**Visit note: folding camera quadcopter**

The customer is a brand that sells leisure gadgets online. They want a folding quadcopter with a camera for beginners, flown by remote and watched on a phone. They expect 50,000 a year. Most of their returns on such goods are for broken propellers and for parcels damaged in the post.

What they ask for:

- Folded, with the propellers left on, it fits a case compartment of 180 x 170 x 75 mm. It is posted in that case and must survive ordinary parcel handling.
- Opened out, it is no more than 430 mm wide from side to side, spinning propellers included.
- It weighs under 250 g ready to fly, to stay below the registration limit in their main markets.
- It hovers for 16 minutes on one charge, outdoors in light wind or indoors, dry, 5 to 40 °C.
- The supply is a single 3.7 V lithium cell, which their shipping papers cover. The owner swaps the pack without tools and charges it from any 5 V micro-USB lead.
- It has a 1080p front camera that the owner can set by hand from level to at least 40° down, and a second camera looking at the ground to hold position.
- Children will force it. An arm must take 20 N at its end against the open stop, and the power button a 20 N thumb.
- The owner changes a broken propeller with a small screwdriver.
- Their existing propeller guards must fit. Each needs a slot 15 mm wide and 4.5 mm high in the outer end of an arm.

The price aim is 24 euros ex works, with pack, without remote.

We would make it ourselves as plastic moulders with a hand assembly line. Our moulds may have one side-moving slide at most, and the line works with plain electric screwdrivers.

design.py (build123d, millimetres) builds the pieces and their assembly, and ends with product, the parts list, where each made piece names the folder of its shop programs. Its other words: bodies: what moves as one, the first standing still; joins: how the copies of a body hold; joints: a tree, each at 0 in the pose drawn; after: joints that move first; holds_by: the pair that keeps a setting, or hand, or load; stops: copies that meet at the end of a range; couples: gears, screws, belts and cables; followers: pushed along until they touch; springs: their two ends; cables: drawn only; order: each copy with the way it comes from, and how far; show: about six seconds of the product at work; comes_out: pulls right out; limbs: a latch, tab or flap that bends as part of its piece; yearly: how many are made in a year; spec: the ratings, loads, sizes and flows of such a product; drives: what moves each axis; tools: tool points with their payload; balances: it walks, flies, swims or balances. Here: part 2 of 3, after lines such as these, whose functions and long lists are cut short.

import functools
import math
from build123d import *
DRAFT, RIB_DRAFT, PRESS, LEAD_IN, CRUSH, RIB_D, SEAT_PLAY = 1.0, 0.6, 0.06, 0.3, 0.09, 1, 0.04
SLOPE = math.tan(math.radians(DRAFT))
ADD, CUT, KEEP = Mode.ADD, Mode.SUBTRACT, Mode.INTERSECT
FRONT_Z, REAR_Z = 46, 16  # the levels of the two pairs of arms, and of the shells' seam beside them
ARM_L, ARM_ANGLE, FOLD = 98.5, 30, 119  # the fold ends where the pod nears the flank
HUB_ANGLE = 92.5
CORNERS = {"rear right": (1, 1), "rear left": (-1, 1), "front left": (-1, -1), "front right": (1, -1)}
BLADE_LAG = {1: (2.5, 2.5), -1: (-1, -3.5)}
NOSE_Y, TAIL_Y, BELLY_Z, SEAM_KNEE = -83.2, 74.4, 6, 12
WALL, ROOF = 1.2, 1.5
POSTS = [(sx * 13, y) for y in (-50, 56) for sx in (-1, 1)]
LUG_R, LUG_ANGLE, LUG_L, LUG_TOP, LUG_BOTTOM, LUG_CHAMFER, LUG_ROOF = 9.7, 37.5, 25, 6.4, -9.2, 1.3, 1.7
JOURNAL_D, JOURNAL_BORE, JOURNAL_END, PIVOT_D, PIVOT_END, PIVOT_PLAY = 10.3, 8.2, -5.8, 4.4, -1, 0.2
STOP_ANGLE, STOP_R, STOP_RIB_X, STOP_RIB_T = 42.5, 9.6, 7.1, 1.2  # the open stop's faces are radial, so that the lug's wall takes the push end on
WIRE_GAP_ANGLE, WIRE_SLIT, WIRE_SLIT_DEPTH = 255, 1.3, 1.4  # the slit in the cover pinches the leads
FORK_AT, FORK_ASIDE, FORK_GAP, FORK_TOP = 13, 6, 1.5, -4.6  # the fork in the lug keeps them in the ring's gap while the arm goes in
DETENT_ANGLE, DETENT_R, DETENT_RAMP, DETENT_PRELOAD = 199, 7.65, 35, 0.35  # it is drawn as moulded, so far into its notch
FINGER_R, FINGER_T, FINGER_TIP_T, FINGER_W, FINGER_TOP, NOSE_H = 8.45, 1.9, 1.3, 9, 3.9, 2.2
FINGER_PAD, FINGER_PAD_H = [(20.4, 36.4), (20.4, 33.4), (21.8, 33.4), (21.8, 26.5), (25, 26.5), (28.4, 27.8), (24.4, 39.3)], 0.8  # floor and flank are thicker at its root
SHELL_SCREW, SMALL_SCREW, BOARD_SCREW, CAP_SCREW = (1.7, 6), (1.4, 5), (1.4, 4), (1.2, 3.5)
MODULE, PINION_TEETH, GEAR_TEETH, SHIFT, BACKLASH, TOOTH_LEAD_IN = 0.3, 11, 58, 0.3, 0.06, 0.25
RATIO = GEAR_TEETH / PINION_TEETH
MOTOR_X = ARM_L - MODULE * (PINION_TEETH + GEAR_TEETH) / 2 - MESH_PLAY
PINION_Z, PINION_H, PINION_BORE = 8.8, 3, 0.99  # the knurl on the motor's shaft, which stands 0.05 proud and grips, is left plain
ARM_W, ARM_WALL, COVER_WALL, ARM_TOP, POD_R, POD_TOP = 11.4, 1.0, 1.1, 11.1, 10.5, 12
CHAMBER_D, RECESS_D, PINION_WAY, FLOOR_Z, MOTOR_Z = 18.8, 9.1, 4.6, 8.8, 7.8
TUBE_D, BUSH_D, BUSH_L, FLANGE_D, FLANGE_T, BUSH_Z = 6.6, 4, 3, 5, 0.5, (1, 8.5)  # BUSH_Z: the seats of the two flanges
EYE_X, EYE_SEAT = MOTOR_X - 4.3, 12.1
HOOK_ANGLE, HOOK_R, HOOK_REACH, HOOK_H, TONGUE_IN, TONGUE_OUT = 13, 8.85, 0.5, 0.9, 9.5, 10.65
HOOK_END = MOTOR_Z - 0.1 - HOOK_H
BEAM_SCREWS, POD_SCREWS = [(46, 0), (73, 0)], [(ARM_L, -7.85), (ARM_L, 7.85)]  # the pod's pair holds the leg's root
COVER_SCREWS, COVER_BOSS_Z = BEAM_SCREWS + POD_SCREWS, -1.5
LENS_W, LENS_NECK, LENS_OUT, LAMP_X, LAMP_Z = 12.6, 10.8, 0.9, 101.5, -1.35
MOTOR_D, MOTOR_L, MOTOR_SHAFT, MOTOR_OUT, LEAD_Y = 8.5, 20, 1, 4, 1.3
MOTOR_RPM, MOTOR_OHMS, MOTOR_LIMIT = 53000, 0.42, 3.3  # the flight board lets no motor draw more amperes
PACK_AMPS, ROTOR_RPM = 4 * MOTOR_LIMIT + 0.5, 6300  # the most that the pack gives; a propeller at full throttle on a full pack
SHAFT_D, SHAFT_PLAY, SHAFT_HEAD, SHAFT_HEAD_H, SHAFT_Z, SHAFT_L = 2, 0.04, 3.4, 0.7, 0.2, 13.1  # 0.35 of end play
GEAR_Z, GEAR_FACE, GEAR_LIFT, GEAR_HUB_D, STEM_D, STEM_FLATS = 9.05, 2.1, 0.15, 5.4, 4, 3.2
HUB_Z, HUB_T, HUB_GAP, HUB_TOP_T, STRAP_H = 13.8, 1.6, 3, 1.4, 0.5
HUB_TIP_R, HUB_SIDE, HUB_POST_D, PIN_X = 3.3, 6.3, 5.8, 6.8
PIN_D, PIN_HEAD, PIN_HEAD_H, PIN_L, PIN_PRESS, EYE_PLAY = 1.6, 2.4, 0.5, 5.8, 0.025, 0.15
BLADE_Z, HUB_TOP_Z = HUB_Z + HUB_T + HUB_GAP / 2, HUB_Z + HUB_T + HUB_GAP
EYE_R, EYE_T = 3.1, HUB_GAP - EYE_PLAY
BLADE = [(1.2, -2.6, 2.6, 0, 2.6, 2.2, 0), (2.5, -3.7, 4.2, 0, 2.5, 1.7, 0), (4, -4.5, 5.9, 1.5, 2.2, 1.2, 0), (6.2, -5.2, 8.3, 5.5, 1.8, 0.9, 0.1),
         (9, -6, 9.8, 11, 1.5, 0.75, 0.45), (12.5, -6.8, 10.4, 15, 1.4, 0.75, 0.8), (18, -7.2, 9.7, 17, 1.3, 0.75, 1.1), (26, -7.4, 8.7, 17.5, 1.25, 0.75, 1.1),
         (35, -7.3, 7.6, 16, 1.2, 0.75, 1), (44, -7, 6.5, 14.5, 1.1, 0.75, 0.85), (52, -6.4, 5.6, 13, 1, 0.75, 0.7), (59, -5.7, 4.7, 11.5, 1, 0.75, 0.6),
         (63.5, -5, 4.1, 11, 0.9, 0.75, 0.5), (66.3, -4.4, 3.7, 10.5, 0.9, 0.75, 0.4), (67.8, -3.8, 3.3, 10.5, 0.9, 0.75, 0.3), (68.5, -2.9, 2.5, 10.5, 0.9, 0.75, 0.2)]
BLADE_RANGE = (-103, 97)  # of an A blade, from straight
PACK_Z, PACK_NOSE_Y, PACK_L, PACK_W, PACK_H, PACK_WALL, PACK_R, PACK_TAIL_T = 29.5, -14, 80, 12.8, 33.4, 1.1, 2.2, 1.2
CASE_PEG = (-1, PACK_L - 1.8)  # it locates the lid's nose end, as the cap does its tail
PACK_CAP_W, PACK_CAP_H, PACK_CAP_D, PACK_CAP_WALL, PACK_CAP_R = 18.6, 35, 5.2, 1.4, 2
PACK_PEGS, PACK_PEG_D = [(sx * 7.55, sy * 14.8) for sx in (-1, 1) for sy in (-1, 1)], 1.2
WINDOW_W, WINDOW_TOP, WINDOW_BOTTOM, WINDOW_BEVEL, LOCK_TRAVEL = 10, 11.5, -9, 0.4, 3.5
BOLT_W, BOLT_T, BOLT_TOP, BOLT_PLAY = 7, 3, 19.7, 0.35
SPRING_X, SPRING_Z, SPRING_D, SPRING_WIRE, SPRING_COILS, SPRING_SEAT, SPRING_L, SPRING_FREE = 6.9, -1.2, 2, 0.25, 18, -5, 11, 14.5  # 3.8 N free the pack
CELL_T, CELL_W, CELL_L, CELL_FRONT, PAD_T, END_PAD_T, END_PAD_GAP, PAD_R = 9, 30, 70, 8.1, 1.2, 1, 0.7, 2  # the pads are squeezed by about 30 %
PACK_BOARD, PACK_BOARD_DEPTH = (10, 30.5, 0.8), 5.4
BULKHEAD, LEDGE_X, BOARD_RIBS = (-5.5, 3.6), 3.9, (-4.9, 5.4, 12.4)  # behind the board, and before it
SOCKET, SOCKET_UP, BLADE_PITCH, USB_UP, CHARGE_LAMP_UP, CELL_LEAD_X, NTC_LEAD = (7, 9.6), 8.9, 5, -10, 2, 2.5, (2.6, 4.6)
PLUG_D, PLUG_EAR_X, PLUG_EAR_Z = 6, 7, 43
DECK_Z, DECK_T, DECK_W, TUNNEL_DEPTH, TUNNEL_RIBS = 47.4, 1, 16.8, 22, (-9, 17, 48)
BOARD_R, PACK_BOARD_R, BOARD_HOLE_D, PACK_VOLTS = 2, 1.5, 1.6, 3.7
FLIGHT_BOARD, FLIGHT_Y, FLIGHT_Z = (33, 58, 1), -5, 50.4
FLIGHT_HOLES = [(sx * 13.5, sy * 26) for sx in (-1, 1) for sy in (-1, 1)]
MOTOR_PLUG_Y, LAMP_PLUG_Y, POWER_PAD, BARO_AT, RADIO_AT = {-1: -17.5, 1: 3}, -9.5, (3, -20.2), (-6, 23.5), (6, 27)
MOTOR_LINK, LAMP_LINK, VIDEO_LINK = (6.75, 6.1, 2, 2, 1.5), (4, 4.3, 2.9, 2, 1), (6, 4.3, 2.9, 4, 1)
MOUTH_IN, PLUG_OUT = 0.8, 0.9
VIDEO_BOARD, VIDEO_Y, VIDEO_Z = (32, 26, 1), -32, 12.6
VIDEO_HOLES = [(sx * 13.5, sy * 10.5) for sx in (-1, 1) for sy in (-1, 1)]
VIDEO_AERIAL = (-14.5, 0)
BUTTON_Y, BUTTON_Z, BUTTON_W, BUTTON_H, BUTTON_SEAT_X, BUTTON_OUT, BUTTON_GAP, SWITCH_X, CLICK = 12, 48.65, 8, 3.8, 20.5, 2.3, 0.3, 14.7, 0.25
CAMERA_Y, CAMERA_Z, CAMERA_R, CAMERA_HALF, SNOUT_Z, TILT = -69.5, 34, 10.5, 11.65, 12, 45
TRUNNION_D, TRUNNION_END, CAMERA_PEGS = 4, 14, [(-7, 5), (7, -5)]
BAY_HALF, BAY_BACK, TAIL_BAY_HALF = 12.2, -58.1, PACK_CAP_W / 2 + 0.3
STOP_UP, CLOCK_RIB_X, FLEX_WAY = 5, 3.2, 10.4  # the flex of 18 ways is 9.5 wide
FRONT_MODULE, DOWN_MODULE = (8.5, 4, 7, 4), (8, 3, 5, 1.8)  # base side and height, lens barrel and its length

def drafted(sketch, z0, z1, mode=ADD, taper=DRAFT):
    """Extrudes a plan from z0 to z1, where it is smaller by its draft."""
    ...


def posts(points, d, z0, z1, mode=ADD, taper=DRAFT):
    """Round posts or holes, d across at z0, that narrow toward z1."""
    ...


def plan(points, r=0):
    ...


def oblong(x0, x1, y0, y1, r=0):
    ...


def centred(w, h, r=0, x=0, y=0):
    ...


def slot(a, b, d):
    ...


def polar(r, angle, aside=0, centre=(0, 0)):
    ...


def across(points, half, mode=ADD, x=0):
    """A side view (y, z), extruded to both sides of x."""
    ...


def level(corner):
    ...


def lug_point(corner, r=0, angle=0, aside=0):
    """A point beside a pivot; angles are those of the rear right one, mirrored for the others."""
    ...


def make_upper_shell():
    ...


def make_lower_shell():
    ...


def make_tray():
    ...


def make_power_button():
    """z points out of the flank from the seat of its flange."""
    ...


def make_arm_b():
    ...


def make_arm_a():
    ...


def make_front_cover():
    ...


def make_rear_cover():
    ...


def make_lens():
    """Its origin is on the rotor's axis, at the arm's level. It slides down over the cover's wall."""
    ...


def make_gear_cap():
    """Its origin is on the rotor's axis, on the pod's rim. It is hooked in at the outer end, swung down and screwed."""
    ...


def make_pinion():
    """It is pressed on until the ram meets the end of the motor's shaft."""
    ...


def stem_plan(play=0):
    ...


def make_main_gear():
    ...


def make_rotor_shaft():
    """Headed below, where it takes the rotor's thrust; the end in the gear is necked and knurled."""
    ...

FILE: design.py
def lozenge(tip_r, side, side_r):
    """Round tips about the two pins, and a rounded corner to each side."""
    centre = side - side_r
    normal = math.degrees(math.atan2(PIN_X, centre) + math.asin((tip_r - side_r) / math.hypot(PIN_X, centre)))
    a, b = polar(tip_r, normal, 0, (PIN_X, 0)), polar(side_r, normal, 0, (0, centre))
    with BuildSketch() as sketch:
        with BuildLine():
            for s in (-1, 1):
                ThreePointArc((s * a[0], a[1]), (s * (PIN_X + tip_r), 0), (s * a[0], -a[1]))
                ThreePointArc((b[0], s * b[1]), (0, s * side), (-b[0], s * b[1]))
                for t in (-1, 1):
                    Line((s * a[0], t * a[1]), (s * b[0], t * b[1]))
        make_face()
    return sketch.sketch


PINS = [(PIN_X, 0), (-PIN_X, 0)]
PIN_SEAT, HUB_SCREW_SEAT = HUB_TOP_T - 0.1, 1


def make_lower_hub():
    with BuildPart() as hub:
        drafted(lozenge(HUB_TIP_R, HUB_SIDE, 2), HUB_T, 0)
        posts([(0, 0)], HUB_POST_D, HUB_T, HUB_T + HUB_GAP)
        drafted(stem_plan(0.04), 0, HUB_T + HUB_GAP, CUT, RIB_DRAFT)
        posts([(0, 0)], STEM_D + 2 * LEAD_IN, 0, 2 * LEAD_IN, CUT, 50)
        posts(PINS, PIN_D - PIN_PRESS, 0, HUB_T, CUT, 0)
    return hub.part


def make_upper_hub():
    top = HUB_TOP_T + STRAP_H
    with BuildPart() as hub:
        drafted(lozenge(HUB_TIP_R, HUB_SIDE, 2), 0, HUB_TOP_T)
        drafted(lozenge(HUB_TIP_R - 0.4, 3.8, 3.5), HUB_TOP_T, top, taper=10)
        with BuildSketch(Plane.XY.offset(HUB_TOP_T + 0.1)):
            Rectangle(2 * PIN_X - 2, 3.6)
            Circle(3.2, mode=CUT)
            with Locations(*PINS):
                Circle(2.4, mode=CUT)
        extrude(amount=STRAP_H, mode=CUT)
        posts(PINS, PIN_HEAD + 1.2, PIN_SEAT, top + 1, CUT, -5)
        posts([(0, 0)], 4, HUB_SCREW_SEAT, top + 1, CUT, -5)
        posts(PINS, PIN_D + 0.06, 0, top, CUT, 0)
        posts([(0, 0)], SMALL_SCREW[0] + 0.2, 0, top, CUT, 0)
    return hub.part


def make_blade_pin():
    """Its tip is knurled for the lower hub."""
    with BuildPart() as pin:
        posts([(0, 0)], PIN_HEAD, 0, PIN_HEAD_H, taper=0)
        fillet(pin.edges().group_by(Axis.Z)[-1], 0.2)
        posts([(0, 0)], PIN_D, 0, -PIN_L, taper=0)
        chamfer(pin.edges().group_by(Axis.Z)[0], 0.15)
    return pin.part


def blade_line(row, lift):
    """Leading edge, middle control point and trailing edge of a section's camber line, moved to its back (1) or face (-1)."""
    x, lead, trail, angle, thick, land, camber = row
    rise = (trail - lead) / 2 * math.tan(math.radians(angle))
    return [(x, lead, rise + lift * land / 2), (x, (lead + trail) / 2, 2 * camber + lift * (thick - land / 2)), (x, trail, lift * land / 2 - rise)]


def blade_section(row):
    back, face = blade_line(row, 1), blade_line(row, -1)[::-1]
    return Face(Wire([Edge.make_bezier(*back), Edge.make_line(back[-1], face[0]), Edge.make_bezier(*face), Edge.make_line(face[-1], back[0])]))


def make_blade_a():
    """Turns clockwise, seen from above."""
    with BuildPart() as blade:
        loft([blade_section(row) for row in BLADE])
        Cylinder(EYE_R, EYE_T)
        Cylinder((PIN_D + EYE_PLAY) / 2, EYE_T, mode=CUT)
    return blade.part


def make_blade_b():
    with BuildPart() as blade:
        add(mirror(make_blade_a(), Plane.XZ, mode=Mode.PRIVATE))
    return blade.part


# ---------------------------------------------------------------- front camera: x is the tilt axis, y up, z the line of sight


def camera_half(side, inset):
    r, end = CAMERA_R - inset, CAMERA_HALF - 0.5 - inset
    half = [(end, 0), (end - 0.4, r - 1.6 + 0.6 * inset), (end - 2 + 0.6 * inset, r)]
    if not inset:
        half[:1] = [(TRUNNION_END, 0), (TRUNNION_END, TRUNNION_D / 2), (CAMERA_HALF, TRUNNION_D / 2), (CAMERA_HALF, 2.95), (end, 2.95)]
    with BuildPart() as barrel:
        revolve(plan(half + [(-x, y) for x, y in half[::-1]]), Axis((0, 0, 0), (side, 0, 0)), 180)
        if side > 0:
            drafted(centred(16 - 2 * inset, 14.5 - 2 * inset, 3.5 - inset), 3, SNOUT_Z - inset, taper=6)
    return barrel.part


def make_camera_front():
    lens_seat = SNOUT_Z - 0.6 - FRONT_MODULE[3]
    with BuildPart() as room:
        add(camera_half(1, WALL))
        posts([(0, 0)], FRONT_MODULE[2] + 2.1, lens_seat, SNOUT_Z, CUT, -DRAFT)
        posts(CAMERA_PEGS, 3.4, 0, SNOUT_Z, CUT, -RIB_DRAFT)
        # four ribs hold the module's square base level
        flat, start = FRONT_MODULE[0] / 2 + 0.02, lens_seat - 2.5
        for sx in (-1, 1):
            for sy in (-1, 1):
                for reach, end, taper in ((flat - 1.5, SNOUT_Z, -RIB_DRAFT), (flat, start, RIB_DRAFT)):
                    drafted(oblong(sx * CLOCK_RIB_X - 0.55, sx * CLOCK_RIB_X + 0.55, sy * reach, sy * CAMERA_R), lens_seat, end, CUT, taper)
        drafted(centred(2 * CLOCK_RIB_X + 2, 2 * flat), start + 0.5, start - 0.1, taper=-30)
    with BuildPart() as front:
        add(camera_half(1, 0))
        add(room.part, mode=CUT)
        posts([(0, 0)], FRONT_MODULE[2] + 0.08, SNOUT_Z - 0.6, 0, CUT, -RIB_DRAFT)
        posts([(0, 0)], FRONT_MODULE[2] + 1.8, SNOUT_Z, SNOUT_Z - 0.9, CUT, 50)
        posts(CAMERA_PEGS, 1.55, 0, 6, CUT, RIB_DRAFT)
    return front.part


def make_camera_back():
    wall = lambda up: BAY_BACK + (FRONT_Z + 3 - CAMERA_Z - up) * SLOPE - CAMERA_Y - 0.01
    down = polar(math.hypot(wall(-STOP_UP), STOP_UP), -math.degrees(math.atan2(STOP_UP, wall(-STOP_UP))) - TILT)
    with BuildPart() as room:
        add(camera_half(-1, WALL))
        posts(CAMERA_PEGS, 3, 0, -CAMERA_R, CUT, -RIB_DRAFT)
    with BuildPart() as back:
        add(camera_half(-1, 0))
        for sx in (-1, 1):
            # stops that meet the bay's back wall, level and fully tilted
            drafted(oblong(sx * 6.4, sx * 7.6, STOP_UP - 2, STOP_UP), -wall(STOP_UP), -6, taper=-DRAFT)
            drafted(oblong(sx * 6.4, sx * 7.6, down[1], down[1] + 3), -down[0], 0, taper=-DRAFT)
        add(room.part, mode=CUT)
        posts(CAMERA_PEGS, 1.5, 0, 2.5, taper=RIB_DRAFT)
        drafted(centred(FLEX_WAY, 1.6, 0.4), -CAMERA_R - 1, -CAMERA_R + 2, CUT, 0)  # way of the flex
    return back.part


def camera_module(side, height, barrel, length):
    """Sensor and lens holder below z = 0, lens barrel above."""
    with BuildPart() as module:
        drafted(centred(side, side, 0.4), 0, -height, taper=0)
        posts([(0, 0)], barrel, 0, length, taper=0)
        posts([(0, 0)], barrel - 1.6, length, length - 0.5, CUT, 60)
    return module.part


# ---------------------------------------------------------------- battery pack: y is up, z points to the nose


@functools.cache
def case_body(inset):
    """The outside of the case's +x half as it lies in its mould, or a body so far inside it: x is the pack's y, y its z."""
    half = PACK_H / 2 - inset
    with BuildPart() as body:
        drafted(oblong(-half, half, inset * PACK_TAIL_T / PACK_WALL, PACK_L - inset), 0, PACK_W / 2 - inset, taper=RIB_DRAFT)
        fillet(body.edges().group_by(Axis.Z)[-1].filter_by(Axis.Y), PACK_R - inset)
        if not inset:
            chamfer(body.faces().sort_by(Axis.Y)[-1].edges().filter_by(lambda e: e.center().Z > 0.1), 0.5)
    return body.part


def nose_windows():
    """For the power socket and the charging lamp; each half of the case has half of them."""
    with BuildPart() as windows:
        for up, wide, high in ((SOCKET_UP, SOCKET[0] + 0.3, SOCKET[1] + 0.3), (CHARGE_LAMP_UP, 1.4, 1.4)):
            drafted(centred(high, PACK_WALL + 1.4, x=up, y=PACK_L), 0, wide / 2, taper=RIB_DRAFT)
    return windows.part


@functools.cache
def case_half():
    """What case and lid share. The cell lies between the tail wall and the bulkhead; the board stands in a groove, with ledges behind its power socket."""
    floor, half, edge = PACK_W / 2 - PACK_WALL + 0.2, PACK_H / 2 - PACK_WALL / 2, PACK_BOARD[0] / 2 + 0.05
    face = PACK_L - PACK_BOARD_DEPTH
    bulkhead, back = PACK_L - CELL_FRONT + END_PAD_GAP, face - PACK_BOARD[2]
    with BuildPart() as inside:
        drafted(oblong(*BULKHEAD, bulkhead, back), floor, 0, taper=RIB_DRAFT)
        for y0, y1 in ((BULKHEAD[1] - 1, half), (-half, 1.3 - PACK_BOARD[1] / 2)):
            drafted(oblong(y0, y1, bulkhead, back), floor, LEDGE_X, taper=RIB_DRAFT)
        for y in BOARD_RIBS:
            drafted(oblong(y - 0.7, y + 0.7, back - 0.5, face + 0.5), floor, edge, taper=0)
            drafted(oblong(y - 0.7, y + 0.7, face + 0.03, PACK_L), floor, LEDGE_X, taper=6)
        drafted(slot(CASE_PEG, (CASE_PEG[0], PACK_L), PACK_PEG_D + 2.1), 0, floor, taper=-RIB_DRAFT)
        add(case_body(PACK_WALL / 2), mode=KEEP)
    with BuildPart() as case:
        drafted(oblong(-PACK_CAP_H / 2, PACK_CAP_H / 2, 0, PACK_TAIL_T), 0, PACK_CAP_W / 2, taper=RIB_DRAFT)
        fillet(case.edges().group_by(Axis.Z)[-1].filter_by(Axis.Y), PACK_CAP_R)
        add(case_body(0))
        add([case_body(PACK_WALL), nose_windows()], mode=CUT)
        add(inside.part)
        for x, y in PACK_PEGS[2:]:  # notches for the cap's pegs
            drafted(centred(PACK_PEG_D, 2 * PACK_TAIL_T + 1, x=y), x - PACK_PEG_D / 2, PACK_CAP_W, CUT, -RIB_DRAFT)
    return case.part


def make_battery_case():
    with BuildPart() as case:
        add(case_half())
        posts([CASE_PEG], PACK_PEG_D + 0.06, 0, PACK_W / 2 - PACK_WALL, CUT, RIB_DRAFT)
        # window for a micro-USB B plug
        drafted(centred(8.4, 3.4, 0.6, USB_UP, PACK_L - PACK_BOARD_DEPTH + 1.2), PACK_W / 2 - PACK_WALL - 0.1, PACK_W, CUT, -DRAFT)
    return case.part


def make_battery_lid():
    with BuildPart() as lid:
        add(mirror(case_half(), Plane.XY, mode=Mode.PRIVATE))
        posts([CASE_PEG], PACK_PEG_D, 0, 1.7, taper=0)
        posts([CASE_PEG], PACK_PEG_D, 1.7, 2, taper=30)
    return lid.part


def make_battery_cap():
    floor, top, bottom = PACK_CAP_WALL - PACK_CAP_D, PACK_CAP_H / 2, -PACK_CAP_H / 2
    with BuildPart() as cap:
        drafted(centred(PACK_CAP_W, PACK_CAP_H, PACK_CAP_R), 0, -PACK_CAP_D)
        across([(bottom + 5.5, -PACK_CAP_D), (bottom - 0.5, 0.5 - PACK_CAP_D), (bottom - 0.5, -PACK_CAP_D - 1), (bottom + 5.5, -PACK_CAP_D - 1)], 20, CUT)
        drafted(centred(6, 3, 0.5, y=bottom), 0, -2.8)  # pull tab
        drafted(centred(PACK_CAP_W - 2 * PACK_WALL, PACK_CAP_H - 2 * PACK_WALL, PACK_CAP_R - PACK_WALL), 0, floor, CUT)
        for sx in (-1, 1):
            drafted(oblong(sx * (SPRING_X - SPRING_D / 2), sx * (PACK_CAP_W / 2 - 0.5), SPRING_SEAT - 1.15, SPRING_SEAT + 0.02), floor - 0.2, -0.1, taper=RIB_DRAFT)
            # with the wall, the slider and the case's flange, this rib makes a channel in which the spring can't buckle
            drafted(oblong(sx * (SPRING_X - 0.55), sx * (SPRING_X + 0.55), SPRING_SEAT - 0.5, SPRING_SEAT + SPRING_L - LOCK_TRAVEL - 0.3), floor - 0.2, SPRING_Z - SPRING_D / 2 - 0.2)
            drafted(oblong(sx * 1, sx * 2.2, bottom + 0.5, bottom + 3.7), floor - 0.2, 0)  # rib behind the pull tab
        for x, y in PACK_PEGS:
            drafted(oblong(x - math.copysign(1.1, x), math.copysign(PACK_CAP_W / 2 - 0.5, x), y - 0.7, y + 0.7), floor - 0.2, 0, taper=RIB_DRAFT)
        posts(PACK_PEGS, PACK_PEG_D, 0, PACK_WALL - 0.1, taper=RIB_DRAFT)
        drafted(oblong(-WINDOW_W / 2, WINDOW_W / 2, WINDOW_BOTTOM, WINDOW_TOP, 1), floor + 0.1, -PACK_CAP_D - 1, CUT, 0)
        drafted(oblong(-WINDOW_W / 2, WINDOW_W / 2, WINDOW_BOTTOM, WINDOW_TOP, 1), WINDOW_BEVEL - PACK_CAP_D, -PACK_CAP_D - 0.1, CUT, -45)
        add(bolt_notch(), mode=CUT)
    return cap.part


def bolt_notch():
    with BuildPart() as notch:
        drafted(centred(BOLT_W + 0.4, 4, y=PACK_CAP_H / 2), PACK_CAP_WALL - PACK_CAP_D, 0, taper=-DRAFT)
    return notch.part


def make_lock_slider():
    """As it stands in the cap, locked."""
    face, half = PACK_CAP_WALL - PACK_CAP_D + 0.1, WINDOW_W / 2
    pad_low, ear = WINDOW_BOTTOM + LOCK_TRAVEL, SPRING_SEAT + SPRING_L
    with BuildPart() as slider:
        drafted(oblong(-half - 0.7, half + 0.7, WINDOW_BOTTOM - 1, WINDOW_TOP + 1), face, face + 1.1)
        drafted(oblong(0.15 - half, half - 0.15, pad_low, WINDOW_TOP, 1), face, face - 1.1, taper=0)
        middle = (pad_low + WINDOW_TOP) / 2 + 0.4
        for k in range(-2, 3):
            drafted(slot((-2.4, middle + 2.3 * k), (2.4, middle + 2.3 * k), 0.9 if k % 2 else 1.7), face - 1.1, face - 1.8, taper=10)
        drafted(centred(WINDOW_W - 3, 13, 1, y=middle), face + 0.1, face + 2, CUT, -5)
        for sx in (-1, 1):
            drafted(oblong(sx * (half - 0.5), sx * (half + 0.65), WINDOW_BOTTOM - 0.9, WINDOW_TOP + 0.9), face + 1.1, -0.1)
            for y in (WINDOW_BOTTOM - 0.8, ear, WINDOW_TOP - 0.4):  # ears that ride on the case's flange; the middle one bears the spring
                drafted(oblong(sx * half, sx * (PACK_CAP_W / 2 - PACK_WALL - 0.25), y, y + 1.2), face, -0.15, taper=RIB_DRAFT)
        across([(WINDOW_TOP, face), (BOLT_TOP, face), (BOLT_TOP, face + 0.3), (BOLT_TOP - 2.2, face + BOLT_T), (WINDOW_TOP + 3, face + BOLT_T), (WINDOW_TOP, face + 1.1)], BOLT_W / 2)
    return slider.part


def make_lock_spring():
    with BuildPart() as spring:
        posts([(0, 0)], SPRING_D, 0, SPRING_L - 0.02, taper=0)
        posts([(0, 0)], SPRING_D - 2 * SPRING_WIRE, 0, SPRING_L, CUT, 0)
    return spring.part


def make_cell_pad():
    with BuildPart() as pad:
        drafted(centred(20, 24, PAD_R), 0, PAD_T, taper=0)
    return pad.part


def make_end_pad():
    """Between the cell's terminal end and the bulkhead."""
    with BuildPart() as pad:
        drafted(centred(8, BULKHEAD[1] - BULKHEAD[0], PAD_R), 0, END_PAD_T, taper=0)
    return pad.part


def make_tail_pad():
    with BuildPart() as pad:
        drafted(centred(CELL_T, CELL_W - 1, PAD_R), 0, END_PAD_T, taper=0)
    return pad.part


def board(size, holes, r):
    with BuildPart() as laminate:
        with BuildSketch():
            RectangleRounded(size[0], size[1], r)
            if holes:
                with Locations(*holes):
                    Circle(BOARD_HOLE_D / 2, mode=CUT)
        extrude(amount=size[2])
    return laminate.part


def make_flight_board():
    return board(FLIGHT_BOARD, FLIGHT_HOLES, BOARD_R)


def make_video_board():
    return board(VIDEO_BOARD, VIDEO_HOLES, BOARD_R)


def make_pack_board():
    return board(PACK_BOARD, [], PACK_BOARD_R)


# ---------------------------------------------------------------- bought parts


def make_motor_can():
    with BuildPart() as can:
        posts([(0, 0)], MOTOR_D, 0, -MOTOR_L, taper=0)
        fillet(can.edges().group_by(Axis.Z)[-1], 0.4)
        posts([(0, 0)], 3, 0, 0.5, taper=0)
        posts([(0, 0)], MOTOR_D - 1, 0.4 - MOTOR_L, -MOTOR_L, CUT, 0)
        posts([(0, 0)], MOTOR_SHAFT + 0.06, 0.5, 2 - MOTOR_L, CUT, 0)
    return can.part


def make_motor_shaft():
    with BuildPart() as shaft:
        posts([(0, 0)], MOTOR_SHAFT, MOTOR_OUT, 3 - MOTOR_L, taper=0)
        chamfer(shaft.edges().group_by(Axis.Z)[-1], 0.1)
    return shaft.part


def make_bush():
    """Its origin is on the face of the flange that seats."""
    with BuildPart() as bush:
        posts([(0, 0)], BUSH_D, 0, BUSH_L - FLANGE_T, taper=0)
        chamfer(bush.edges().group_by(Axis.Z)[-1], 0.2)
        posts([(0, 0)], FLANGE_D, 0, -FLANGE_T, taper=0)
        posts([(0, 0)], SHAFT_D, -FLANGE_T, BUSH_L, CUT, 0)
    return bush.part


def make_screw(d, length):
    """Pan head with a cross recess, for plastics."""
    head, high = round(1.9 * d, 1), 0.83 * d
    with BuildPart() as screw:
        revolve(Plane.XZ * plan([(0, -length), (0.1 * d, -length), (d / 2, 0.8 * d - length), (d / 2, 0), (head / 2, 0), (head / 2, high), (0, high)]), Axis.Z)
        fillet(screw.edges().group_by(Axis.Z)[-1], 0.3 * d)
        for w, h in ((d, 0.22 * d), (0.22 * d, d)):
            drafted(centred(w, h), high, 0.3 * high, CUT, 0)
    return screw.part


def make_lamp():
    with BuildPart() as lamp:
        posts([(0, 0)], 3, 0, 5.16, taper=0)
        fillet(lamp.edges().group_by(Axis.Z)[-1], 1.45)
        posts([(0, 0)], 3.8, 0, 1, taper=0)
        for sx in (-1, 1):
            drafted(centred(0.5, 0.5, x=sx * 1.25), 0, -4, taper=0)
    return lamp.part

def make_o_ring():
    with BuildPart() as ring:
        Torus(TRUNNION_D / 2 + 0.5, 0.5)
    return ring.part


def make_cell():
    """A pouch with its protection board under tape at the +z end."""
    with BuildPart() as cell:
        drafted(centred(CELL_T, CELL_W, 2.7), -CELL_L, -4.5, taper=0)
        drafted(centred(6.8, CELL_W - 1.5, 0.5), -4.5, 0, taper=0)
    return cell.part


def make_power_socket():
    with BuildPart() as socket:
        drafted(centred(*SOCKET, 0.3), 0, PACK_BOARD_DEPTH - 0.1, taper=0)
        for sy in (-1, 1):
            drafted(centred(3.2, 0.6, y=sy * BLADE_PITCH / 2), 0.5, PACK_BOARD_DEPTH, CUT, 0)
    return socket.part


def make_power_plug():
    """Its origin is the middle of the face that the pack meets; two blades point to +y."""
    ear = PLUG_EAR_Z - PACK_Z - SOCKET_UP
    with BuildPart() as plug:
        drafted(oblong(-4.5, 4.5, -PLUG_D, 0), -5, ear, taper=0)
        drafted(slot((-PLUG_EAR_X, -PLUG_D / 2), (PLUG_EAR_X, -PLUG_D / 2), 4.4), ear - 1.2, ear, taper=0)
        posts([(sx * PLUG_EAR_X, -PLUG_D / 2) for sx in (-1, 1)], SMALL_SCREW[0] + 0.2, 0, ear, CUT, 0)
        for sz in (-1, 1):
            drafted(oblong(-1.5, 1.5, 0, 4.4), sz * BLADE_PITCH / 2 - 0.3, sz * BLADE_PITCH / 2 + 0.3, taper=0)
    return plug.part


def make_switch_body():
    """Side-push tactile switch that hangs under the board at z = 0."""
    with BuildPart() as body:
        drafted(centred(3.5, 6), 0, -3.5, taper=0)
        drafted(oblong(0.5 - CLICK, 2, -1.35, 1.35), -1, -2.5, CUT, 0)
    return body.part


def make_switch_plunger():
    with BuildPart() as plunger:
        drafted(oblong(0.5, 2.73, -1.3, 1.3), -1.05, -2.45, taper=0)
    return plunger.part


def link_socket(width, depth, height, *_):
    """Its mouth lies at x = 0 and looks to +x."""
    with BuildPart() as socket:
        drafted(oblong(-depth, 0, -width / 2, width / 2), 0, height, taper=0)
        drafted(oblong(-3, 0, 0.6 - width / 2, width / 2 - 0.6), 0.3, height - 0.5, CUT, 0)
        drafted(oblong(-3, 0, -0.5, 0.5), height - 0.5, height, CUT, 0)
    return socket.part


def link_plug(width, depth, height, *_):
    with BuildPart() as plug:
        drafted(oblong(-3, 0, 0.59 - width / 2, width / 2 - 0.59), 0.3, height - 0.5, taper=0)
        drafted(oblong(-3, 0, -0.45, 0.45), height - 0.5, height - 0.1, taper=0)  # key
        drafted(oblong(0, PLUG_OUT, -width / 2, width / 2), 0.3, height - 0.1, taper=0)
    return plug.part


def make_barometer_foam():
    with BuildPart() as foam:
        drafted(centred(6, 6, 1), 0, 3, taper=0)
        drafted(centred(3.6, 3.6), 0, 1.5, CUT, 0)
    return foam.part


# ---------------------------------------------------------------- places


def hand(corner):
    """1 for a B drive, which turns anticlockwise, and -1 for an A drive."""
    return corner[0] * corner[1]


def arm_at(corner):
    x, y = polar(1, ARM_ANGLE)
    return Location((*lug_point(corner), level(corner)), math.degrees(math.atan2(corner[1] * y, corner[0] * x)))


def rotor_at(corner, z=0):
    return arm_at(corner) * Location((ARM_L, 0, z), hand(corner) * HUB_ANGLE)


def motor_at(corner, z):
    return arm_at(corner) * Location((MOTOR_X, 0, z), 180 / PINION_TEETH - hand(corner) * HUB_ANGLE * RATIO)


def blade_at(corner, k):
    return rotor_at(corner, BLADE_Z) * Rot(0, 0, 180 * k) * Location((PIN_X, 0, 0), -hand(corner) * BLADE_LAG[corner[1]][k])


ALL = list(CORNERS.values())
REAR, FRONT = ALL[:2], ALL[2:]
FLIP = Rot(180, 0, 0)
CAMERA_AT = Location((0, CAMERA_Y, CAMERA_Z), (90, 0, 0))
PACK_AT = Location((0, PACK_NOSE_Y + PACK_L, PACK_Z), (90, 0, 0))
CASE_AT = PACK_AT * Location(Plane.YZ)
PACK_BOARD_AT = PACK_AT * Pos(0, 0, PACK_L - PACK_BOARD_DEPTH - PACK_BOARD[2])
FLIGHT_AT, VIDEO_AT = Pos(0, FLIGHT_Y, FLIGHT_Z), Pos(0, VIDEO_Y, VIDEO_Z)
on_flank = lambda sx, y: FLIGHT_AT * Location((sx * (FLIGHT_BOARD[0] / 2 - MOUTH_IN), y, FLIGHT_BOARD[2]), 90 - 90 * sx)
MOTOR_SOCKETS, LAMP_SOCKETS = [on_flank(c[0], MOTOR_PLUG_Y[c[1]]) for c in ALL], [on_flank(c[0], LAMP_PLUG_Y) for c in FRONT]
VIDEO_SOCKETS = [FLIGHT_AT * Location((0, MOUTH_IN - FLIGHT_BOARD[1] / 2, FLIGHT_BOARD[2]), -90), VIDEO_AT * Pos(VIDEO_BOARD[0] / 2 - MOUTH_IN, 0, VIDEO_BOARD[2])]
PLUG_AT, SWITCH_AT = Pos(0, PACK_NOSE_Y, PACK_Z + SOCKET_UP), Pos(SWITCH_X, BUTTON_Y, FLIGHT_Z)


# ---------------------------------------------------------------- cables


def cable(d, finish, points):
    """points: (body, place) or (body, place, heading); without a heading it runs on smoothly."""
    places, through = [Vector(p[1]) for p in points], []
    for k, p in enumerate(points):
        before, after = places[k] - places[max(k - 1, 0)], places[min(k + 1, len(points) - 1)] - places[k]
        heading = Vector(p[2]) if len(p) > 2 else sum((v.normalized() / v.length for v in (before, after) if v.length), Vector())
        through.append([p[0], [round(v, 2) for v in places[k]], [round(v, 3) for v in heading.normalized()]])
    return {"d": d, "finish": finish, "through": through}


def arm_lead(name, lamp, sy, finish):
    """From a motor or lamp along the arm's channel, down the hollow journal, through the lug and up to the flight board. sy is -1 for plus, on pin 1."""
    c, body, z = CORNERS[name], name + " arm", level(CORNERS[name])
    turn = Location((0, 0, 0), arm_at(c).orientation)
    place = lambda x, y, h: (arm_at(c) * Pos(x, hand(c) * y, h)).position
    heading = lambda x, y, h: (turn * Pos(x, hand(c) * y, h)).position
    down, up, inward = (0, 0, -1), (0, 0, 1), heading(-1, 0, 0)
    y, h, lane = sy * (0.6 if lamp else LEAD_Y), -0.6 if lamp else -1.6, sy * (1.3 if lamp else 0.45)
    tail = MOTOR_Z - MOTOR_L
    if lamp:
        start = [(place(LAMP_X - 4, sy * 1.25, LAMP_Z), inward), (place(95.2, sy * 0.9, -3.8), down), (place(94.6, y, -11), down), (place(92.2, y, tail - 1.4), inward)]
    else:
        start = [(place(MOTOR_X, y, tail + 0.4), down), (place(MOTOR_X - 2.2, y, tail - 1.72), inward)]
    channel = [(place(84, y, tail - 1.7), inward), (place(81.5, y, tail + 0.9), up), (place(81.5, y, h - 2.6), up), (place(78.8, sy * 2.2, h), inward)]
    for x, wide in ((BEAM_SCREWS[1][0], 3.4), (64, 2.2), (55, 2.2), (BEAM_SCREWS[0][0], 3.4), (36, 2.2), (22, 2)):
        channel.append((place(x, sy * wide, h), inward))
    slit = -0.35 if lamp else -1
    hinge = [(place(STOP_RIB_X, sy * 0.3, slit), inward), (place(*polar(4.4 - 0.35 * sy, -32), slit),), (place(*polar(3.9 - 0.35 * sy, -80), slit - 0.3),)]
    radial = Vector(*lug_point(c, 1, WIRE_GAP_ANGLE)) - Vector(*lug_point(c))
    along_lug, fork = Vector(*lug_point(c)) - Vector(*lug_point(c, 1, LUG_ANGLE)), -6.7 if lamp else -7.4
    in_lug = lambda r, height: (*lug_point(c, r, WIRE_GAP_ANGLE, lane), z + height)
    plug_y = FLIGHT_Y + (LAMP_PLUG_Y if lamp else MOTOR_PLUG_Y[c[1]]) + c[0] * sy * (LAMP_LINK if lamp else MOTOR_LINK)[4] / 2
    top = FLIGHT_Z + FLIGHT_BOARD[2] + 1
    inside = [(in_lug(math.sqrt(3.45 ** 2 - lane ** 2), -4.8), down), (in_lug(6.1, -7.35), radial),
              ((*lug_point(c, FORK_AT, LUG_ANGLE + 180, FORK_ASIDE + 0.36 * sy), z + fork), along_lug), ((*lug_point(c, 17, LUG_ANGLE + 180, 5.4 + 0.4 * sy), z + fork + 0.6),)]
    if c[1] > 0:
        inside += [((c[0] * 18.6, 11 + 0.75 * sy, 13),), ((c[0] * 19.2, plug_y + 3, 26),), ((c[0] * 19.6, plug_y, 42), up)]
    else:
        inside += [((c[0] * 18.2, (plug_y - 17) / 2 + 1, 43.5),)]
    inside += [((c[0] * 19.6, plug_y, top - 2.7), up), ((c[0] * (FLIGHT_BOARD[0] / 2 - MOUTH_IN + PLUG_OUT), plug_y, top), (-c[0], 0, 0))]
    return cable(0.5 if lamp else 0.7, finish, [(body, *p) for p in start + channel + hinge] + [("frame", *p) for p in inside])


def supply_lead(sx, finish):
    z, pad = PACK_Z + SOCKET_UP + sx * BLADE_PITCH / 2, (sx * POWER_PAD[0], FLIGHT_Y + POWER_PAD[1])
    return cable(1.6, finish, [("frame", (sx * 2, PACK_NOSE_Y - PLUG_D, z), (0, -1, 0)), ("frame", (*pad, z + 5.5), (0, 0, 1)), ("frame", (*pad, FLIGHT_Z), (0, 0, 1))])


def pack_lead(d, finish, x, up):
    return cable(d, finish, [("battery", (x, PACK_NOSE_Y + y, PACK_Z + up), (0, -1, 0)) for y in (CELL_FRONT, PACK_BOARD_DEPTH + PACK_BOARD[2])])


def cell_lead(sx, finish):
    return pack_lead(1.6, finish, sx * CELL_LEAD_X, SOCKET_UP + sx * BLADE_PITCH / 2)


def video_cables():
    top, front, rear = VIDEO_Z + VIDEO_BOARD[2], VIDEO_Y - VIDEO_BOARD[1] / 2, VIDEO_Y + VIDEO_BOARD[1] / 2
    nose, high = FLIGHT_Y - FLIGHT_BOARD[1] / 2, FLIGHT_Z + FLIGHT_BOARD[2]
    frame = lambda *points: [("frame", *p) for p in points]
    return [
        cable(0.3, "#b8742a plastic", [("camera", (0, CAMERA_Y - 3.4, CAMERA_Z), (0, 1, 0)), ("camera", (0, CAMERA_Y + CAMERA_R, CAMERA_Z), (0, 1, 0)),
                                       *frame(((0, BAY_BACK + 2.4, CAMERA_Z + 3.6), (0, 0.2, 1)), ((0, -52.6, CAMERA_Z + 7), (0, 1, 0)), ((0, -49.6, CAMERA_Z + 3), (0, 0, -1)), ((0, -51, 19), (0, 0, -1)), ((0, front - 1, top + 0.8), (0, 1, 0)), ((0, front + 2, top + 0.8), (0, 1, 0)))]),
        cable(0.3, "#b8742a plastic", frame(((0, VIDEO_Y + DOWN_MODULE[0] / 2, 10.5), (0, 1, 0)), ((0, rear, 10.5), (0, 1, 0)), ((0, rear + 2, 12.4), (0, 0, 1)), ((0, rear, top + 0.8), (0, -1, 0)), ((0, rear - 2, top + 0.8), (0, -1, 0)))),
        cable(1.2, "white pvc", frame(((VIDEO_BOARD[0] / 2 - MOUTH_IN + PLUG_OUT, VIDEO_Y, top + 1.4), (1, 0, 0)), ((19.8, VIDEO_Y, top + 5.4), (0, 0, 1)), ((11, -38, 32),), ((0, -40.5, 45), (0, 0, 1)), ((0, -40.5, 48), (0, 0, 1)), ((0, nose + MOUTH_IN - PLUG_OUT, high + 1.4), (0, 1, 0)))),
        cable(0.8, "grey pvc", frame(((VIDEO_AERIAL[0], VIDEO_Y + VIDEO_AERIAL[1], top), (0, 0, 1)), ((VIDEO_AERIAL[0], VIDEO_Y + VIDEO_AERIAL[1], top + 31), (0, 0, 1)))),
        cable(0.8, "grey pvc", frame(((RADIO_AT[0], FLIGHT_Y + RADIO_AT[1], high), (0, 0, 1)), ((RADIO_AT[0], FLIGHT_Y + RADIO_AT[1] + 3, high + 2.6), (0, 1, 0)), ((RADIO_AT[0], FLIGHT_Y + RADIO_AT[1] + 29, DECK_Z + DECK_T + 0.45), (0, 1, 0)))),
    ]


# ---------------------------------------------------------------- what moves, what holds, and in which order


def drive_copies(name):
    """The copies of one corner, by their role."""
    c = CORNERS[name]
    n, front, kind = ALL.index(c) + 1, c[1] < 0, "B" if hand(c) > 0 else "A"
    one = {role: f"{role}-{n}" for role in ("Gear cap", "Cap screw", "Pinion", "Rotor shaft", "Main gear", "Lower hub", "Upper hub", "Propeller screw", "Hinge screw")}
    two = {role: [f"{role}-{2 * n - 1}", f"{role}-{2 * n}"] for role in ("Bush", "Blade pin")}
    handed = {role: f"{role} {kind}-{1 + front}" for role in ("Arm", "Motor", "Motor shaft")}
    return {**one, **two, **handed, "Cover screw": copies("Cover screw", n * len(COVER_SCREWS))[-len(COVER_SCREWS):], "Cover": f"Front arm cover-{n - 2}" if front else f"Rear arm cover-{n}",
            "Blade": [f"{'Blue' if front else 'Black'} blade {kind}-{k}" for k in (1, 2)], "Light": [f"Lens-{n - 2}", f"Lamp-{n - 2}"] if front else []}


def stowed(name):
    """A propeller laid along its arm, before the arm folds."""
    h = hand(CORNERS[name])
    return {f"{name} rotor": -12 * h, f"{name} blade 1": 72 * h, f"{name} blade 2": -92 * h}


def folded(name):
    return {f"{name} fold": -FOLD * hand(CORNERS[name])}


def copies(piece, count):
    return [f"{piece}-{k + 1}" for k in range(count)]


UP, DOWN = [0, 0, 1], [0, 0, -1]
# Each motor turns against its propeller, with plus (white or red) on pin 1 of its plug
MOTORS = {kind: f"coreless motor 8.5 x 20, {way}, knurled shaft 1, 3.7 V, {MOTOR_RPM} rpm, {MOTOR_OHMS} ohm" for kind, way in (("A", "anticlockwise"), ("B", "clockwise"))}
SWITCH = "tactile switch 6 x 3.5, side push, surface mount, 1.6 N"
GREY, DARK = "#62626a paint", "#3c3c3e plastic"
bodies, joins, joints, stops, couples, drives, limbs, followers, arm_groups, propeller_steps = {"frame": ["Lower shell-1"]}, [], [], [], [], [], [], [], [], []
for name, corner in CORNERS.items():
    p, h = drive_copies(name), hand(corner)
    bodies[f"{name} arm"] = [p["Arm"], p["Cover"], p["Gear cap"], p["Cap screw"], p["Motor"], *p["Cover screw"], *p["Bush"], *p["Light"]]
    bodies[f"{name} armature"] = [p["Motor shaft"], p["Pinion"]]
    bodies[f"{name} propeller"] = [p["Rotor shaft"], p["Main gear"], p["Lower hub"], p["Upper hub"], p["Propeller screw"], *p["Blade pin"]]
    joins += [[p["Motor"], p["Arm"], "press"], [p["Pinion"], p["Motor shaft"], "press"], [p["Rotor shaft"], p["Main gear"], "press"],
              *([b, p["Arm"], "press"] for b in p["Bush"]), *([b, p["Lower hub"], "press"] for b in p["Blade pin"]), *([b, p["Cover"], "glue"] for b in p["Light"][1:])]
    first = stowed(name)
    if corner[1] < 0:  # the front leg passes only once the rear arm on its side is in
        rear = name.replace("front", "rear")
        first = {**stowed(rear), **folded(rear), **first}
    joints += [{"name": f"{name} fold", "type": "hinge", "on": "frame", "moves": f"{name} arm", "at": arm_at(corner).position, "axis": UP, "range": sorted([0, -FOLD * h]), "after": first, "lifted": True, "holds_by": ["Lower shell-1", p["Arm"]]},
               {"name": f"{name} rotor", "type": "hinge", "on": f"{name} arm", "moves": f"{name} propeller", "at": rotor_at(corner, GEAR_Z).position, "axis": UP},
               {"name": f"{name} motor", "type": "hinge", "on": f"{name} arm", "moves": f"{name} armature", "at": motor_at(corner, MOTOR_Z).position, "axis": UP}]
    stops += [{"joint": f"{name} fold", "at": a, "between": [p["Arm"], "Upper shell-1"]} for a in (0, -FOLD * h)]
    for k in (0, 1):
        bodies[f"{name} blade {k + 1}"] = [p["Blade"][k]]
        swing = [-h * (a - BLADE_LAG[corner[1]][k]) for a in BLADE_RANGE]
        joints.append({"name": f"{name} blade {k + 1}", "type": "hinge", "on": f"{name} propeller", "moves": f"{name} blade {k + 1}", "at": blade_at(corner, k).position, "axis": UP, "range": sorted(swing), "holds_by": "load"})  # flung out by the spin
        stops += [{"joint": f"{name} blade {k + 1}", "at": a, "between": [p["Blade"][k], p[hub]]} for a, hub in zip(swing, ("Upper hub", "Lower hub"))]
    couples.append({"follows": f"{name} motor", "drive": f"{name} rotor", "ratio": -RATIO, "between": [p["Pinion"], p["Main gear"]]})
    # 1.35 mN m running and 2.1 mN m at the flight board's current limit, through 58 : 11 at 90 %
    drives.append({"joint": f"{name} rotor", "by": [p["Motor"], p["Motor shaft"]], "rated": 0.0064, "peak": 0.01, "speed": ROTOR_RPM * 6})
    root, along_finger = (*lug_point(corner, FINGER_R + FINGER_T / 2, DETENT_ANGLE), level(corner) + LUG_BOTTOM + WALL + FINGER_PAD_H), Vector(*lug_point(corner, 1, DETENT_ANGLE)) - Vector(*lug_point(corner))
    reach = [lug_point(corner, r, DETENT_ANGLE, s) for r, s in ((DETENT_R - DETENT_PRELOAD - 0.1, 0), *((r, s * (FINGER_W / 2 + 0.05)) for r in (FINGER_R - 0.05, FINGER_R + FINGER_T + 0.05) for s in (-1, 1)))]
    hook, outward = (arm_at(corner) * Pos(ARM_L + POD_R - 0.3, 0, HOOK_END + HOOK_H)).position, (arm_at(corner) * Pos(1, 0)).position - arm_at(corner).position
    limbs.append({"name": f"{name} detent", "of": "Lower shell-1", "at": root, "axis": Vector(0, 0, 1).cross(along_finger), "range": [0, 5.3],
                  "box": [[*(min(v) for v in zip(*reach)), root[2] + 0.3], [*(max(v) for v in zip(*reach)), level(corner) + FINGER_TOP + 0.1]]})
    followers.append({"joint": f"{name} detent", "between": [f"{name} detent", p["Arm"]], "toward": -1})
    arm_groups += [{"group": f"{name} motor", "steps": [{"put": [p["Motor"], p["Motor shaft"]]}, {"put": [p["Pinion"]], "from": UP, "travel": 6}]},
                   {"group": f"{name} cover", "steps": [{"put": [p["Cover"]]}, *({"put": [b], "from": UP, "travel": 8} for b in p["Light"])]},
                   {"group": f"{name} arm", "steps": [
                       {"put": [p["Arm"]]}, {"put": p["Bush"][:1], "from": DOWN, "travel": 8}, {"put": p["Bush"][1:], "from": UP, "travel": 8},
                       {"put": [f"@{name} motor"], "from": DOWN, "travel": 16},  # before the gear, which then meshes in view with a pinion that turns freely
                       {"put": [p["Rotor shaft"]], "from": DOWN, "travel": 18}, {"put": [p["Main gear"]], "from": UP, "travel": 8},
                       {"put": [p["Gear cap"]], "turn": {"at": hook, "axis": Vector(UP).cross(outward), "angle": 3}, "path": [outward * (HOOK_REACH + 0.2), [0, 0, 14]]}, {"put": [p["Cap screw"]], "from": UP, "travel": 6},
                       {"put": [f"@{name} cover"], "from": DOWN, "travel": 18}, {"put": p["Cover screw"], "from": DOWN, "travel": 9}]},
                   {"put": [f"@{name} arm"], "from": UP, "travel": 60}]
    propeller_steps += [{"group": f"{name} propeller", "steps": [{"put": [p["Lower hub"]]}, {"put": p["Blade"], "from": UP, "travel": 8}, {"put": [p["Upper hub"]], "from": UP, "travel": 6}, {"put": p["Blade pin"], "from": UP, "travel": 8}]},
                        {"put": [f"@{name} propeller"], "from": UP, "travel": 10}, {"put": [p["Propeller screw"]], "from": UP, "travel": 8}]

if __name__ == "__main__":
    arm_b, arm_a, front_cover, rear_cover = make_arm_b(), make_arm_a(), make_front_cover(), make_rear_cover()
    gear_cap, gear, pinion, shaft, bush = make_gear_cap(), make_main_gear(), make_pinion(), make_rotor_shaft(), make_bush()
    lower_hub, upper_hub, pin, blade_a, blade_b = make_lower_hub(), make_upper_hub(), make_blade_pin(), make_blade_a(), make_blade_b()
    can, motor_shaft, lens, lamp, o_ring, spring = make_motor_can(), make_motor_shaft(), make_lens(), make_lamp(), make_o_ring(), make_lock_spring()
    shell_screw, small_screw, board_screw, cap_screw = (make_screw(*s) for s in (SHELL_SCREW, SMALL_SCREW, BOARD_SCREW, CAP_SCREW))
    assembly = Compound(children=[
        Location() * make_lower_shell(),  # Lower shell-1
        Location() * make_upper_shell(),  # Upper shell-1
        Location() * make_tray(),  # Tray-1
        *[Pos(*p, DECK_Z - 1) * FLIP * shell_screw for p in POSTS],  # Shell screw
        *[arm_at(c) * Pos(0, 0, PIVOT_END - 1) * FLIP * shell_screw for c in ALL],  # Hinge screw
        FLIGHT_AT * make_flight_board(),  # Flight board-1
        *[FLIGHT_AT * Pos(*p, FLIGHT_BOARD[2]) * board_screw for p in FLIGHT_HOLES],  # Flight board screw
        FLIGHT_AT * Pos(*BARO_AT, FLIGHT_BOARD[2]) * make_barometer_foam(),  # Barometer foam-1
        *[at * link_socket(*MOTOR_LINK) for at in MOTOR_SOCKETS],  # Motor socket
        *[at * link_plug(*MOTOR_LINK) for at in MOTOR_SOCKETS],  # Motor plug
        *[at * link_socket(*LAMP_LINK) for at in LAMP_SOCKETS],  # Lamp socket
        *[at * link_plug(*LAMP_LINK) for at in LAMP_SOCKETS],  # Lamp plug
        *[at * link_socket(*VIDEO_LINK) for at in VIDEO_SOCKETS],  # Video socket
        *[at * link_plug(*VIDEO_LINK) for at in VIDEO_SOCKETS],  # Video plug
        SWITCH_AT * make_switch_body(),  # Power switch-1
        SWITCH_AT * make_switch_plunger(),  # Switch plunger-1
        Location(Plane((BUTTON_SEAT_X - 0.02, BUTTON_Y, BUTTON_Z), (0, 1, 0), (1, 0, 0))) * make_power_button(),  # Power button-1
        PLUG_AT * make_power_plug(),  # Power plug-1
        *[Pos(sx * PLUG_EAR_X, PACK_NOSE_Y - PLUG_D / 2, PLUG_EAR_Z - 1.2) * FLIP * small_screw for sx in (-1, 1)],  # Plug screw
        VIDEO_AT * make_video_board(),  # Video board-1
        *[VIDEO_AT * Pos(*p, VIDEO_BOARD[2]) * small_screw for p in VIDEO_HOLES],  # Video board screw
        Pos(0, VIDEO_Y, BELLY_Z + WALL + 0.8) * FLIP * camera_module(*DOWN_MODULE),  # Downward camera-1
        CAMERA_AT * make_camera_front(),  # Camera front-1
        CAMERA_AT * make_camera_back(),  # Camera back-1
        CAMERA_AT * Pos(0, 0, SNOUT_Z - 0.6 - FRONT_MODULE[3]) * camera_module(*FRONT_MODULE),  # Camera module-1
        *[CAMERA_AT * Location((sx * (CAMERA_HALF + 0.4), 0, 0), (0, 90, 0)) * o_ring for sx in (-1, 1)],  # Friction ring
        *[arm_at(c) * arm_a for c in ALL if hand(c) < 0],  # Arm A
        *[arm_at(c) * arm_b for c in ALL if hand(c) > 0],  # Arm B
        *[arm_at(c) * rear_cover for c in REAR],  # Rear arm cover
        *[arm_at(c) * front_cover for c in FRONT],  # Front arm cover
        *[arm_at(c) * Pos(*p, COVER_BOSS_Z - 1) * FLIP * small_screw for c in ALL for p in COVER_SCREWS],  # Cover screw
        *[arm_at(c) * Pos(ARM_L, 0, 0) * lens for c in FRONT],  # Lens
        *[arm_at(c) * Location(Plane((LAMP_X, 0, LAMP_Z), (0, 1, 0), (1, 0, 0))) * lamp for c in FRONT],  # Lamp
        *[arm_at(c) * Pos(ARM_L, 0, POD_TOP) * gear_cap for c in ALL],  # Gear cap
        *[arm_at(c) * Pos(EYE_X, 0, EYE_SEAT) * cap_screw for c in ALL],  # Cap screw
        *[arm_at(c) * Pos(ARM_L, 0, z) * way * bush for c in ALL for z, way in zip(BUSH_Z, (Location(), FLIP))],  # Bush
        *[arm_at(c) * Pos(MOTOR_X, 0, MOTOR_Z) * can for c in ALL if hand(c) < 0],  # Motor A
        *[arm_at(c) * Pos(MOTOR_X, 0, MOTOR_Z) * can for c in ALL if hand(c) > 0],  # Motor B
        *[motor_at(c, MOTOR_Z) * motor_shaft for c in ALL if hand(c) < 0],  # Motor shaft A
        *[motor_at(c, MOTOR_Z) * motor_shaft for c in ALL if hand(c) > 0],  # Motor shaft B
        *[motor_at(c, PINION_Z) * pinion for c in ALL],  # Pinion
        *[rotor_at(c, SHAFT_Z) * shaft for c in ALL],  # Rotor shaft
        *[rotor_at(c, GEAR_Z) * gear for c in ALL],  # Main gear
        *[rotor_at(c, HUB_Z) * lower_hub for c in ALL],  # Lower hub
        *[rotor_at(c, HUB_TOP_Z) * upper_hub for c in ALL],  # Upper hub
        *[rotor_at(c, HUB_TOP_Z + PIN_SEAT) * Pos(*p) * pin for c in ALL for p in PINS],  # Blade pin
        *[rotor_at(c, HUB_TOP_Z + HUB_SCREW_SEAT) * small_screw for c in ALL],  # Propeller screw
        *[blade_at(ALL[0], k) * blade_b for k in (0, 1)],  # Black blade B
        *[blade_at(ALL[1], k) * blade_a for k in (0, 1)],  # Black blade A
        *[blade_at(ALL[2], k) * blade_b for k in (0, 1)],  # Blue blade B
        *[blade_at(ALL[3], k) * blade_a for k in (0, 1)],  # Blue blade A
        CASE_AT * make_battery_case(),  # Battery case-1
        CASE_AT * make_battery_lid(),  # Battery lid-1
        PACK_AT * make_battery_cap(),  # Battery cap-1
        PACK_AT * make_lock_slider(),  # Lock slider-1
        *[PACK_AT * Location((sx * SPRING_X, SPRING_SEAT + 0.02, SPRING_Z), (-90, 0, 0)) * spring for sx in (-1, 1)],  # Lock spring
        PACK_AT * Pos(0, 0, PACK_L - CELL_FRONT) * make_cell(),  # Cell-1
        *[PACK_AT * Location((sx * CELL_T / 2, 0, 36), (0, sx * 90, 0)) * make_cell_pad() for sx in (-1, 1)],  # Cell pad
        PACK_BOARD_AT * make_pack_board(),  # Pack board-1
        PACK_AT * Pos(0, sum(BULKHEAD) / 2, PACK_L - CELL_FRONT) * make_end_pad(),  # End pad-1
        PACK_AT * Pos(0, 0, PACK_L - CELL_FRONT - CELL_L - END_PAD_T) * make_tail_pad(),  # Tail pad-1
        PACK_BOARD_AT * Pos(0, SOCKET_UP, PACK_BOARD[2]) * make_power_socket(),  # Power socket-1
    ])


def made(folder, material, finish):
    return {"folder": folder, "material": material, "finish": finish}


def screw(size, finish="blackened steel"):
    return {"bought": f"TAPPING {size[0]}x{size[1]}", "finish": finish}


def spin(turns):
    return {f"{name} rotor": 360 * turns * hand(c) for name, c in CORNERS.items()}


REAR_NAMES, FRONT_NAMES = list(CORNERS)[:2], list(CORNERS)[2:]
FLIGHT_SOCKETS = [*copies("Motor socket", 4), *copies("Lamp socket", 2), "Video socket-1"]
CELL_PADS = [*copies("Cell pad", 2), "End pad-1", "Tail pad-1"]
STOWED = {k: v for name in CORNERS for k, v in stowed(name).items()}
REAR_IN, FRONT_IN = ({k: v for name in names for k, v in folded(name).items()} for names in (REAR_NAMES, FRONT_NAMES))

product = {
    "name": "Folding camera quadcopter",
    "yearly": 50000,
    "pieces": {
        "Upper shell": made("upper_shell", "ABS", GREY),
        "Lower shell": made("lower_shell", "ABS", GREY),
        "Tray": made("tray", "ABS", DARK),
        "Power button": made("power_button", "ABS", DARK),
        "Arm A": made("arm_a", "ABS", GREY),
        "Arm B": made("arm_b", "ABS", GREY),
        "Front arm cover": made("front_cover", "ABS", "#55555b plastic"),
        "Rear arm cover": made("rear_cover", "ABS", "#55555b plastic"),
        "Gear cap": made("gear_cap", "ABS", DARK),
        "Lens": made("lens", "PC", "clear"),
        "Pinion": made("pinion", "PA6", DARK),
        "Main gear": made("main_gear", "acetal (POM)", DARK),
        "Rotor shaft": made("rotor_shaft", "stainless steel 304", "steel"),
        "Lower hub": made("lower_hub", "ABS", "#4c4c4c plastic"),
        "Upper hub": made("upper_hub", "ABS", "#4c4c4c plastic"),
        "Blade pin": made("blade_pin", "cold-heading steel C10C", "nickel"),
        "Black blade A": made("blade_a", "PP", "#38383a plastic"),
        "Black blade B": made("blade_b", "PP", "#38383a plastic"),
        "Blue blade A": made("blade_a", "PP", "#2f8cff plastic"),
        "Blue blade B": made("blade_b", "PP", "#2f8cff plastic"),
        "Camera front": made("camera_front", "ABS", DARK),
        "Camera back": made("camera_back", "ABS", DARK),
        "Battery case": made("battery_case", "ABS", DARK),
        "Battery lid": made("battery_lid", "ABS", DARK),
        "Battery cap": made("battery_cap", "ABS", "#55555b plastic"),
        "Lock slider": made("lock_slider", "acetal (POM)", DARK),
        "Lock spring": made("lock_spring", "stainless steel 304", "steel"),
        "Cell pad": made("cell_pad", "foam", "black foam"),
        "End pad": made("end_pad", "foam", "black foam"),
        "Tail pad": made("tail_pad", "foam", "black foam"),
        "Flight board": made("flight_board", "FR4", "green"),
        "Video board": made("video_board", "FR4", "green"),
        "Pack board": made("pack_board", "FR4", "green"),
        **{f"Motor {kind}": {"bought": motor, "material": "steel, nickel plated", "finish": "nickel", "grams": 5.6} for kind, motor in MOTORS.items()},
        **{f"Motor shaft {kind}": {"bought": motor, "material": "stainless steel", "finish": "steel", "grams": 0.13} for kind, motor in MOTORS.items()},
        "Bush": {"bought": "flanged plain bush 2 x 4 x 3, flange 5 x 0.5, sintered bronze, sized and oil-filled", "material": "sintered bronze", "finish": "bronze", "grams": 0.21},
        "Cell": {"bought": "lithium polymer pouch cell 903070, 3.7 V, 1800 mAh, 15 C, with protection board and thermistor", "material": "foil pouch, lithium polymer", "finish": "silver foil", "grams": 38},
        "Power plug": {"bought": "battery blade plug, 2 pole, 5 mm pitch, 15 A", "material": "nylon, plated brass", "finish": "black plastic", "grams": 1},
        "Power socket": {"bought": "battery blade socket for boards, 2 pole, 5 mm pitch, 15 A", "material": "nylon, plated bronze", "finish": "black plastic", "grams": 0.7},
        "Power switch": {"bought": SWITCH, "material": "pa6", "finish": "black plastic", "grams": 0.15},
        "Switch plunger": {"bought": SWITCH, "material": "pom", "finish": "white plastic", "grams": 0.02},
        "Camera module": {"bought": "camera module 2 MP, 1080p, 95 degrees, 8.5 x 8.5, with flex, 2.8 V 0.2 W", "material": "plastic, glass", "finish": "black plastic", "grams": 0.9},
        "Downward camera": {"bought": "camera module 480p for optical flow, 8 x 8, with flex, 2.8 V 0.1 W", "material": "plastic, glass", "finish": "black plastic", "grams": 0.4},
        "Barometer foam": {"bought": "open-cell foam cap for a barometer, 6 x 6 x 3", "material": "foam", "finish": "black foam", "grams": 0.01},
        **{f"{use} {part}": {"bought": f"wire-to-board {part}, keyed, {size[3]} pole, {size[4]} mm pitch, {amps} A", "material": "nylon, tinned bronze", "finish": finish, "grams": grams}
           for use, size, amps in (("Motor", MOTOR_LINK, 3.5), ("Lamp", LAMP_LINK, 1), ("Video", VIDEO_LINK, 1)) for part, finish, grams in (("socket", "#e6dfc8 plastic", 0.09), ("plug", "white plastic", 0.05))},
        "Lamp": {"bought": "LED 3", "finish": "clear"},
        "Friction ring": {"bought": "ORING 4x1"},
        **{name: screw(SHELL_SCREW) for name in ("Shell screw", "Hinge screw")},
        **{name: screw(SMALL_SCREW) for name in ("Cover screw", "Propeller screw", "Plug screw", "Video board screw")},
        "Flight board screw": screw(BOARD_SCREW),
        "Cap screw": screw(CAP_SCREW),
    },
    "bodies": {
        **bodies,
        "camera": ["Camera front-1", "Camera back-1", "Camera module-1", *copies("Friction ring", 2)],
        "battery": ["Battery case-1", "Battery lid-1", "Battery cap-1", "Cell-1", *CELL_PADS, "Pack board-1", "Power socket-1", *copies("Lock spring", 2)],
        "lock": ["Lock slider-1"],
        "button": ["Power button-1"],
        "plunger": ["Switch plunger-1"],
    },
    "joins": [
        *joins,
        ["Camera front-1", "Camera back-1", "glue"], ["Camera module-1", "Camera front-1", "glue"], ["Downward camera-1", "Lower shell-1", "glue"],
        ["Power switch-1", "Flight board-1", "solder"], ["Barometer foam-1", "Flight board-1", "glue"], ["Power socket-1", "Pack board-1", "solder"],
        *([s, "Flight board-1", "solder"] for s in FLIGHT_SOCKETS), ["Video socket-2", "Video board-1", "solder"],
        *([s.replace("socket", "plug"), s, "press"] for s in (*FLIGHT_SOCKETS, "Video socket-2")),  # friction latches that pull apart by hand
        ["Battery lid-1", "Battery case-1", "weld"], ["Battery cap-1", "Battery case-1", "weld"], ["Battery cap-1", "Battery lid-1", "weld"],  # ultrasonic; the energy directors melt away
        *([pad, "Cell-1", "glue"] for pad in CELL_PADS),
    ],
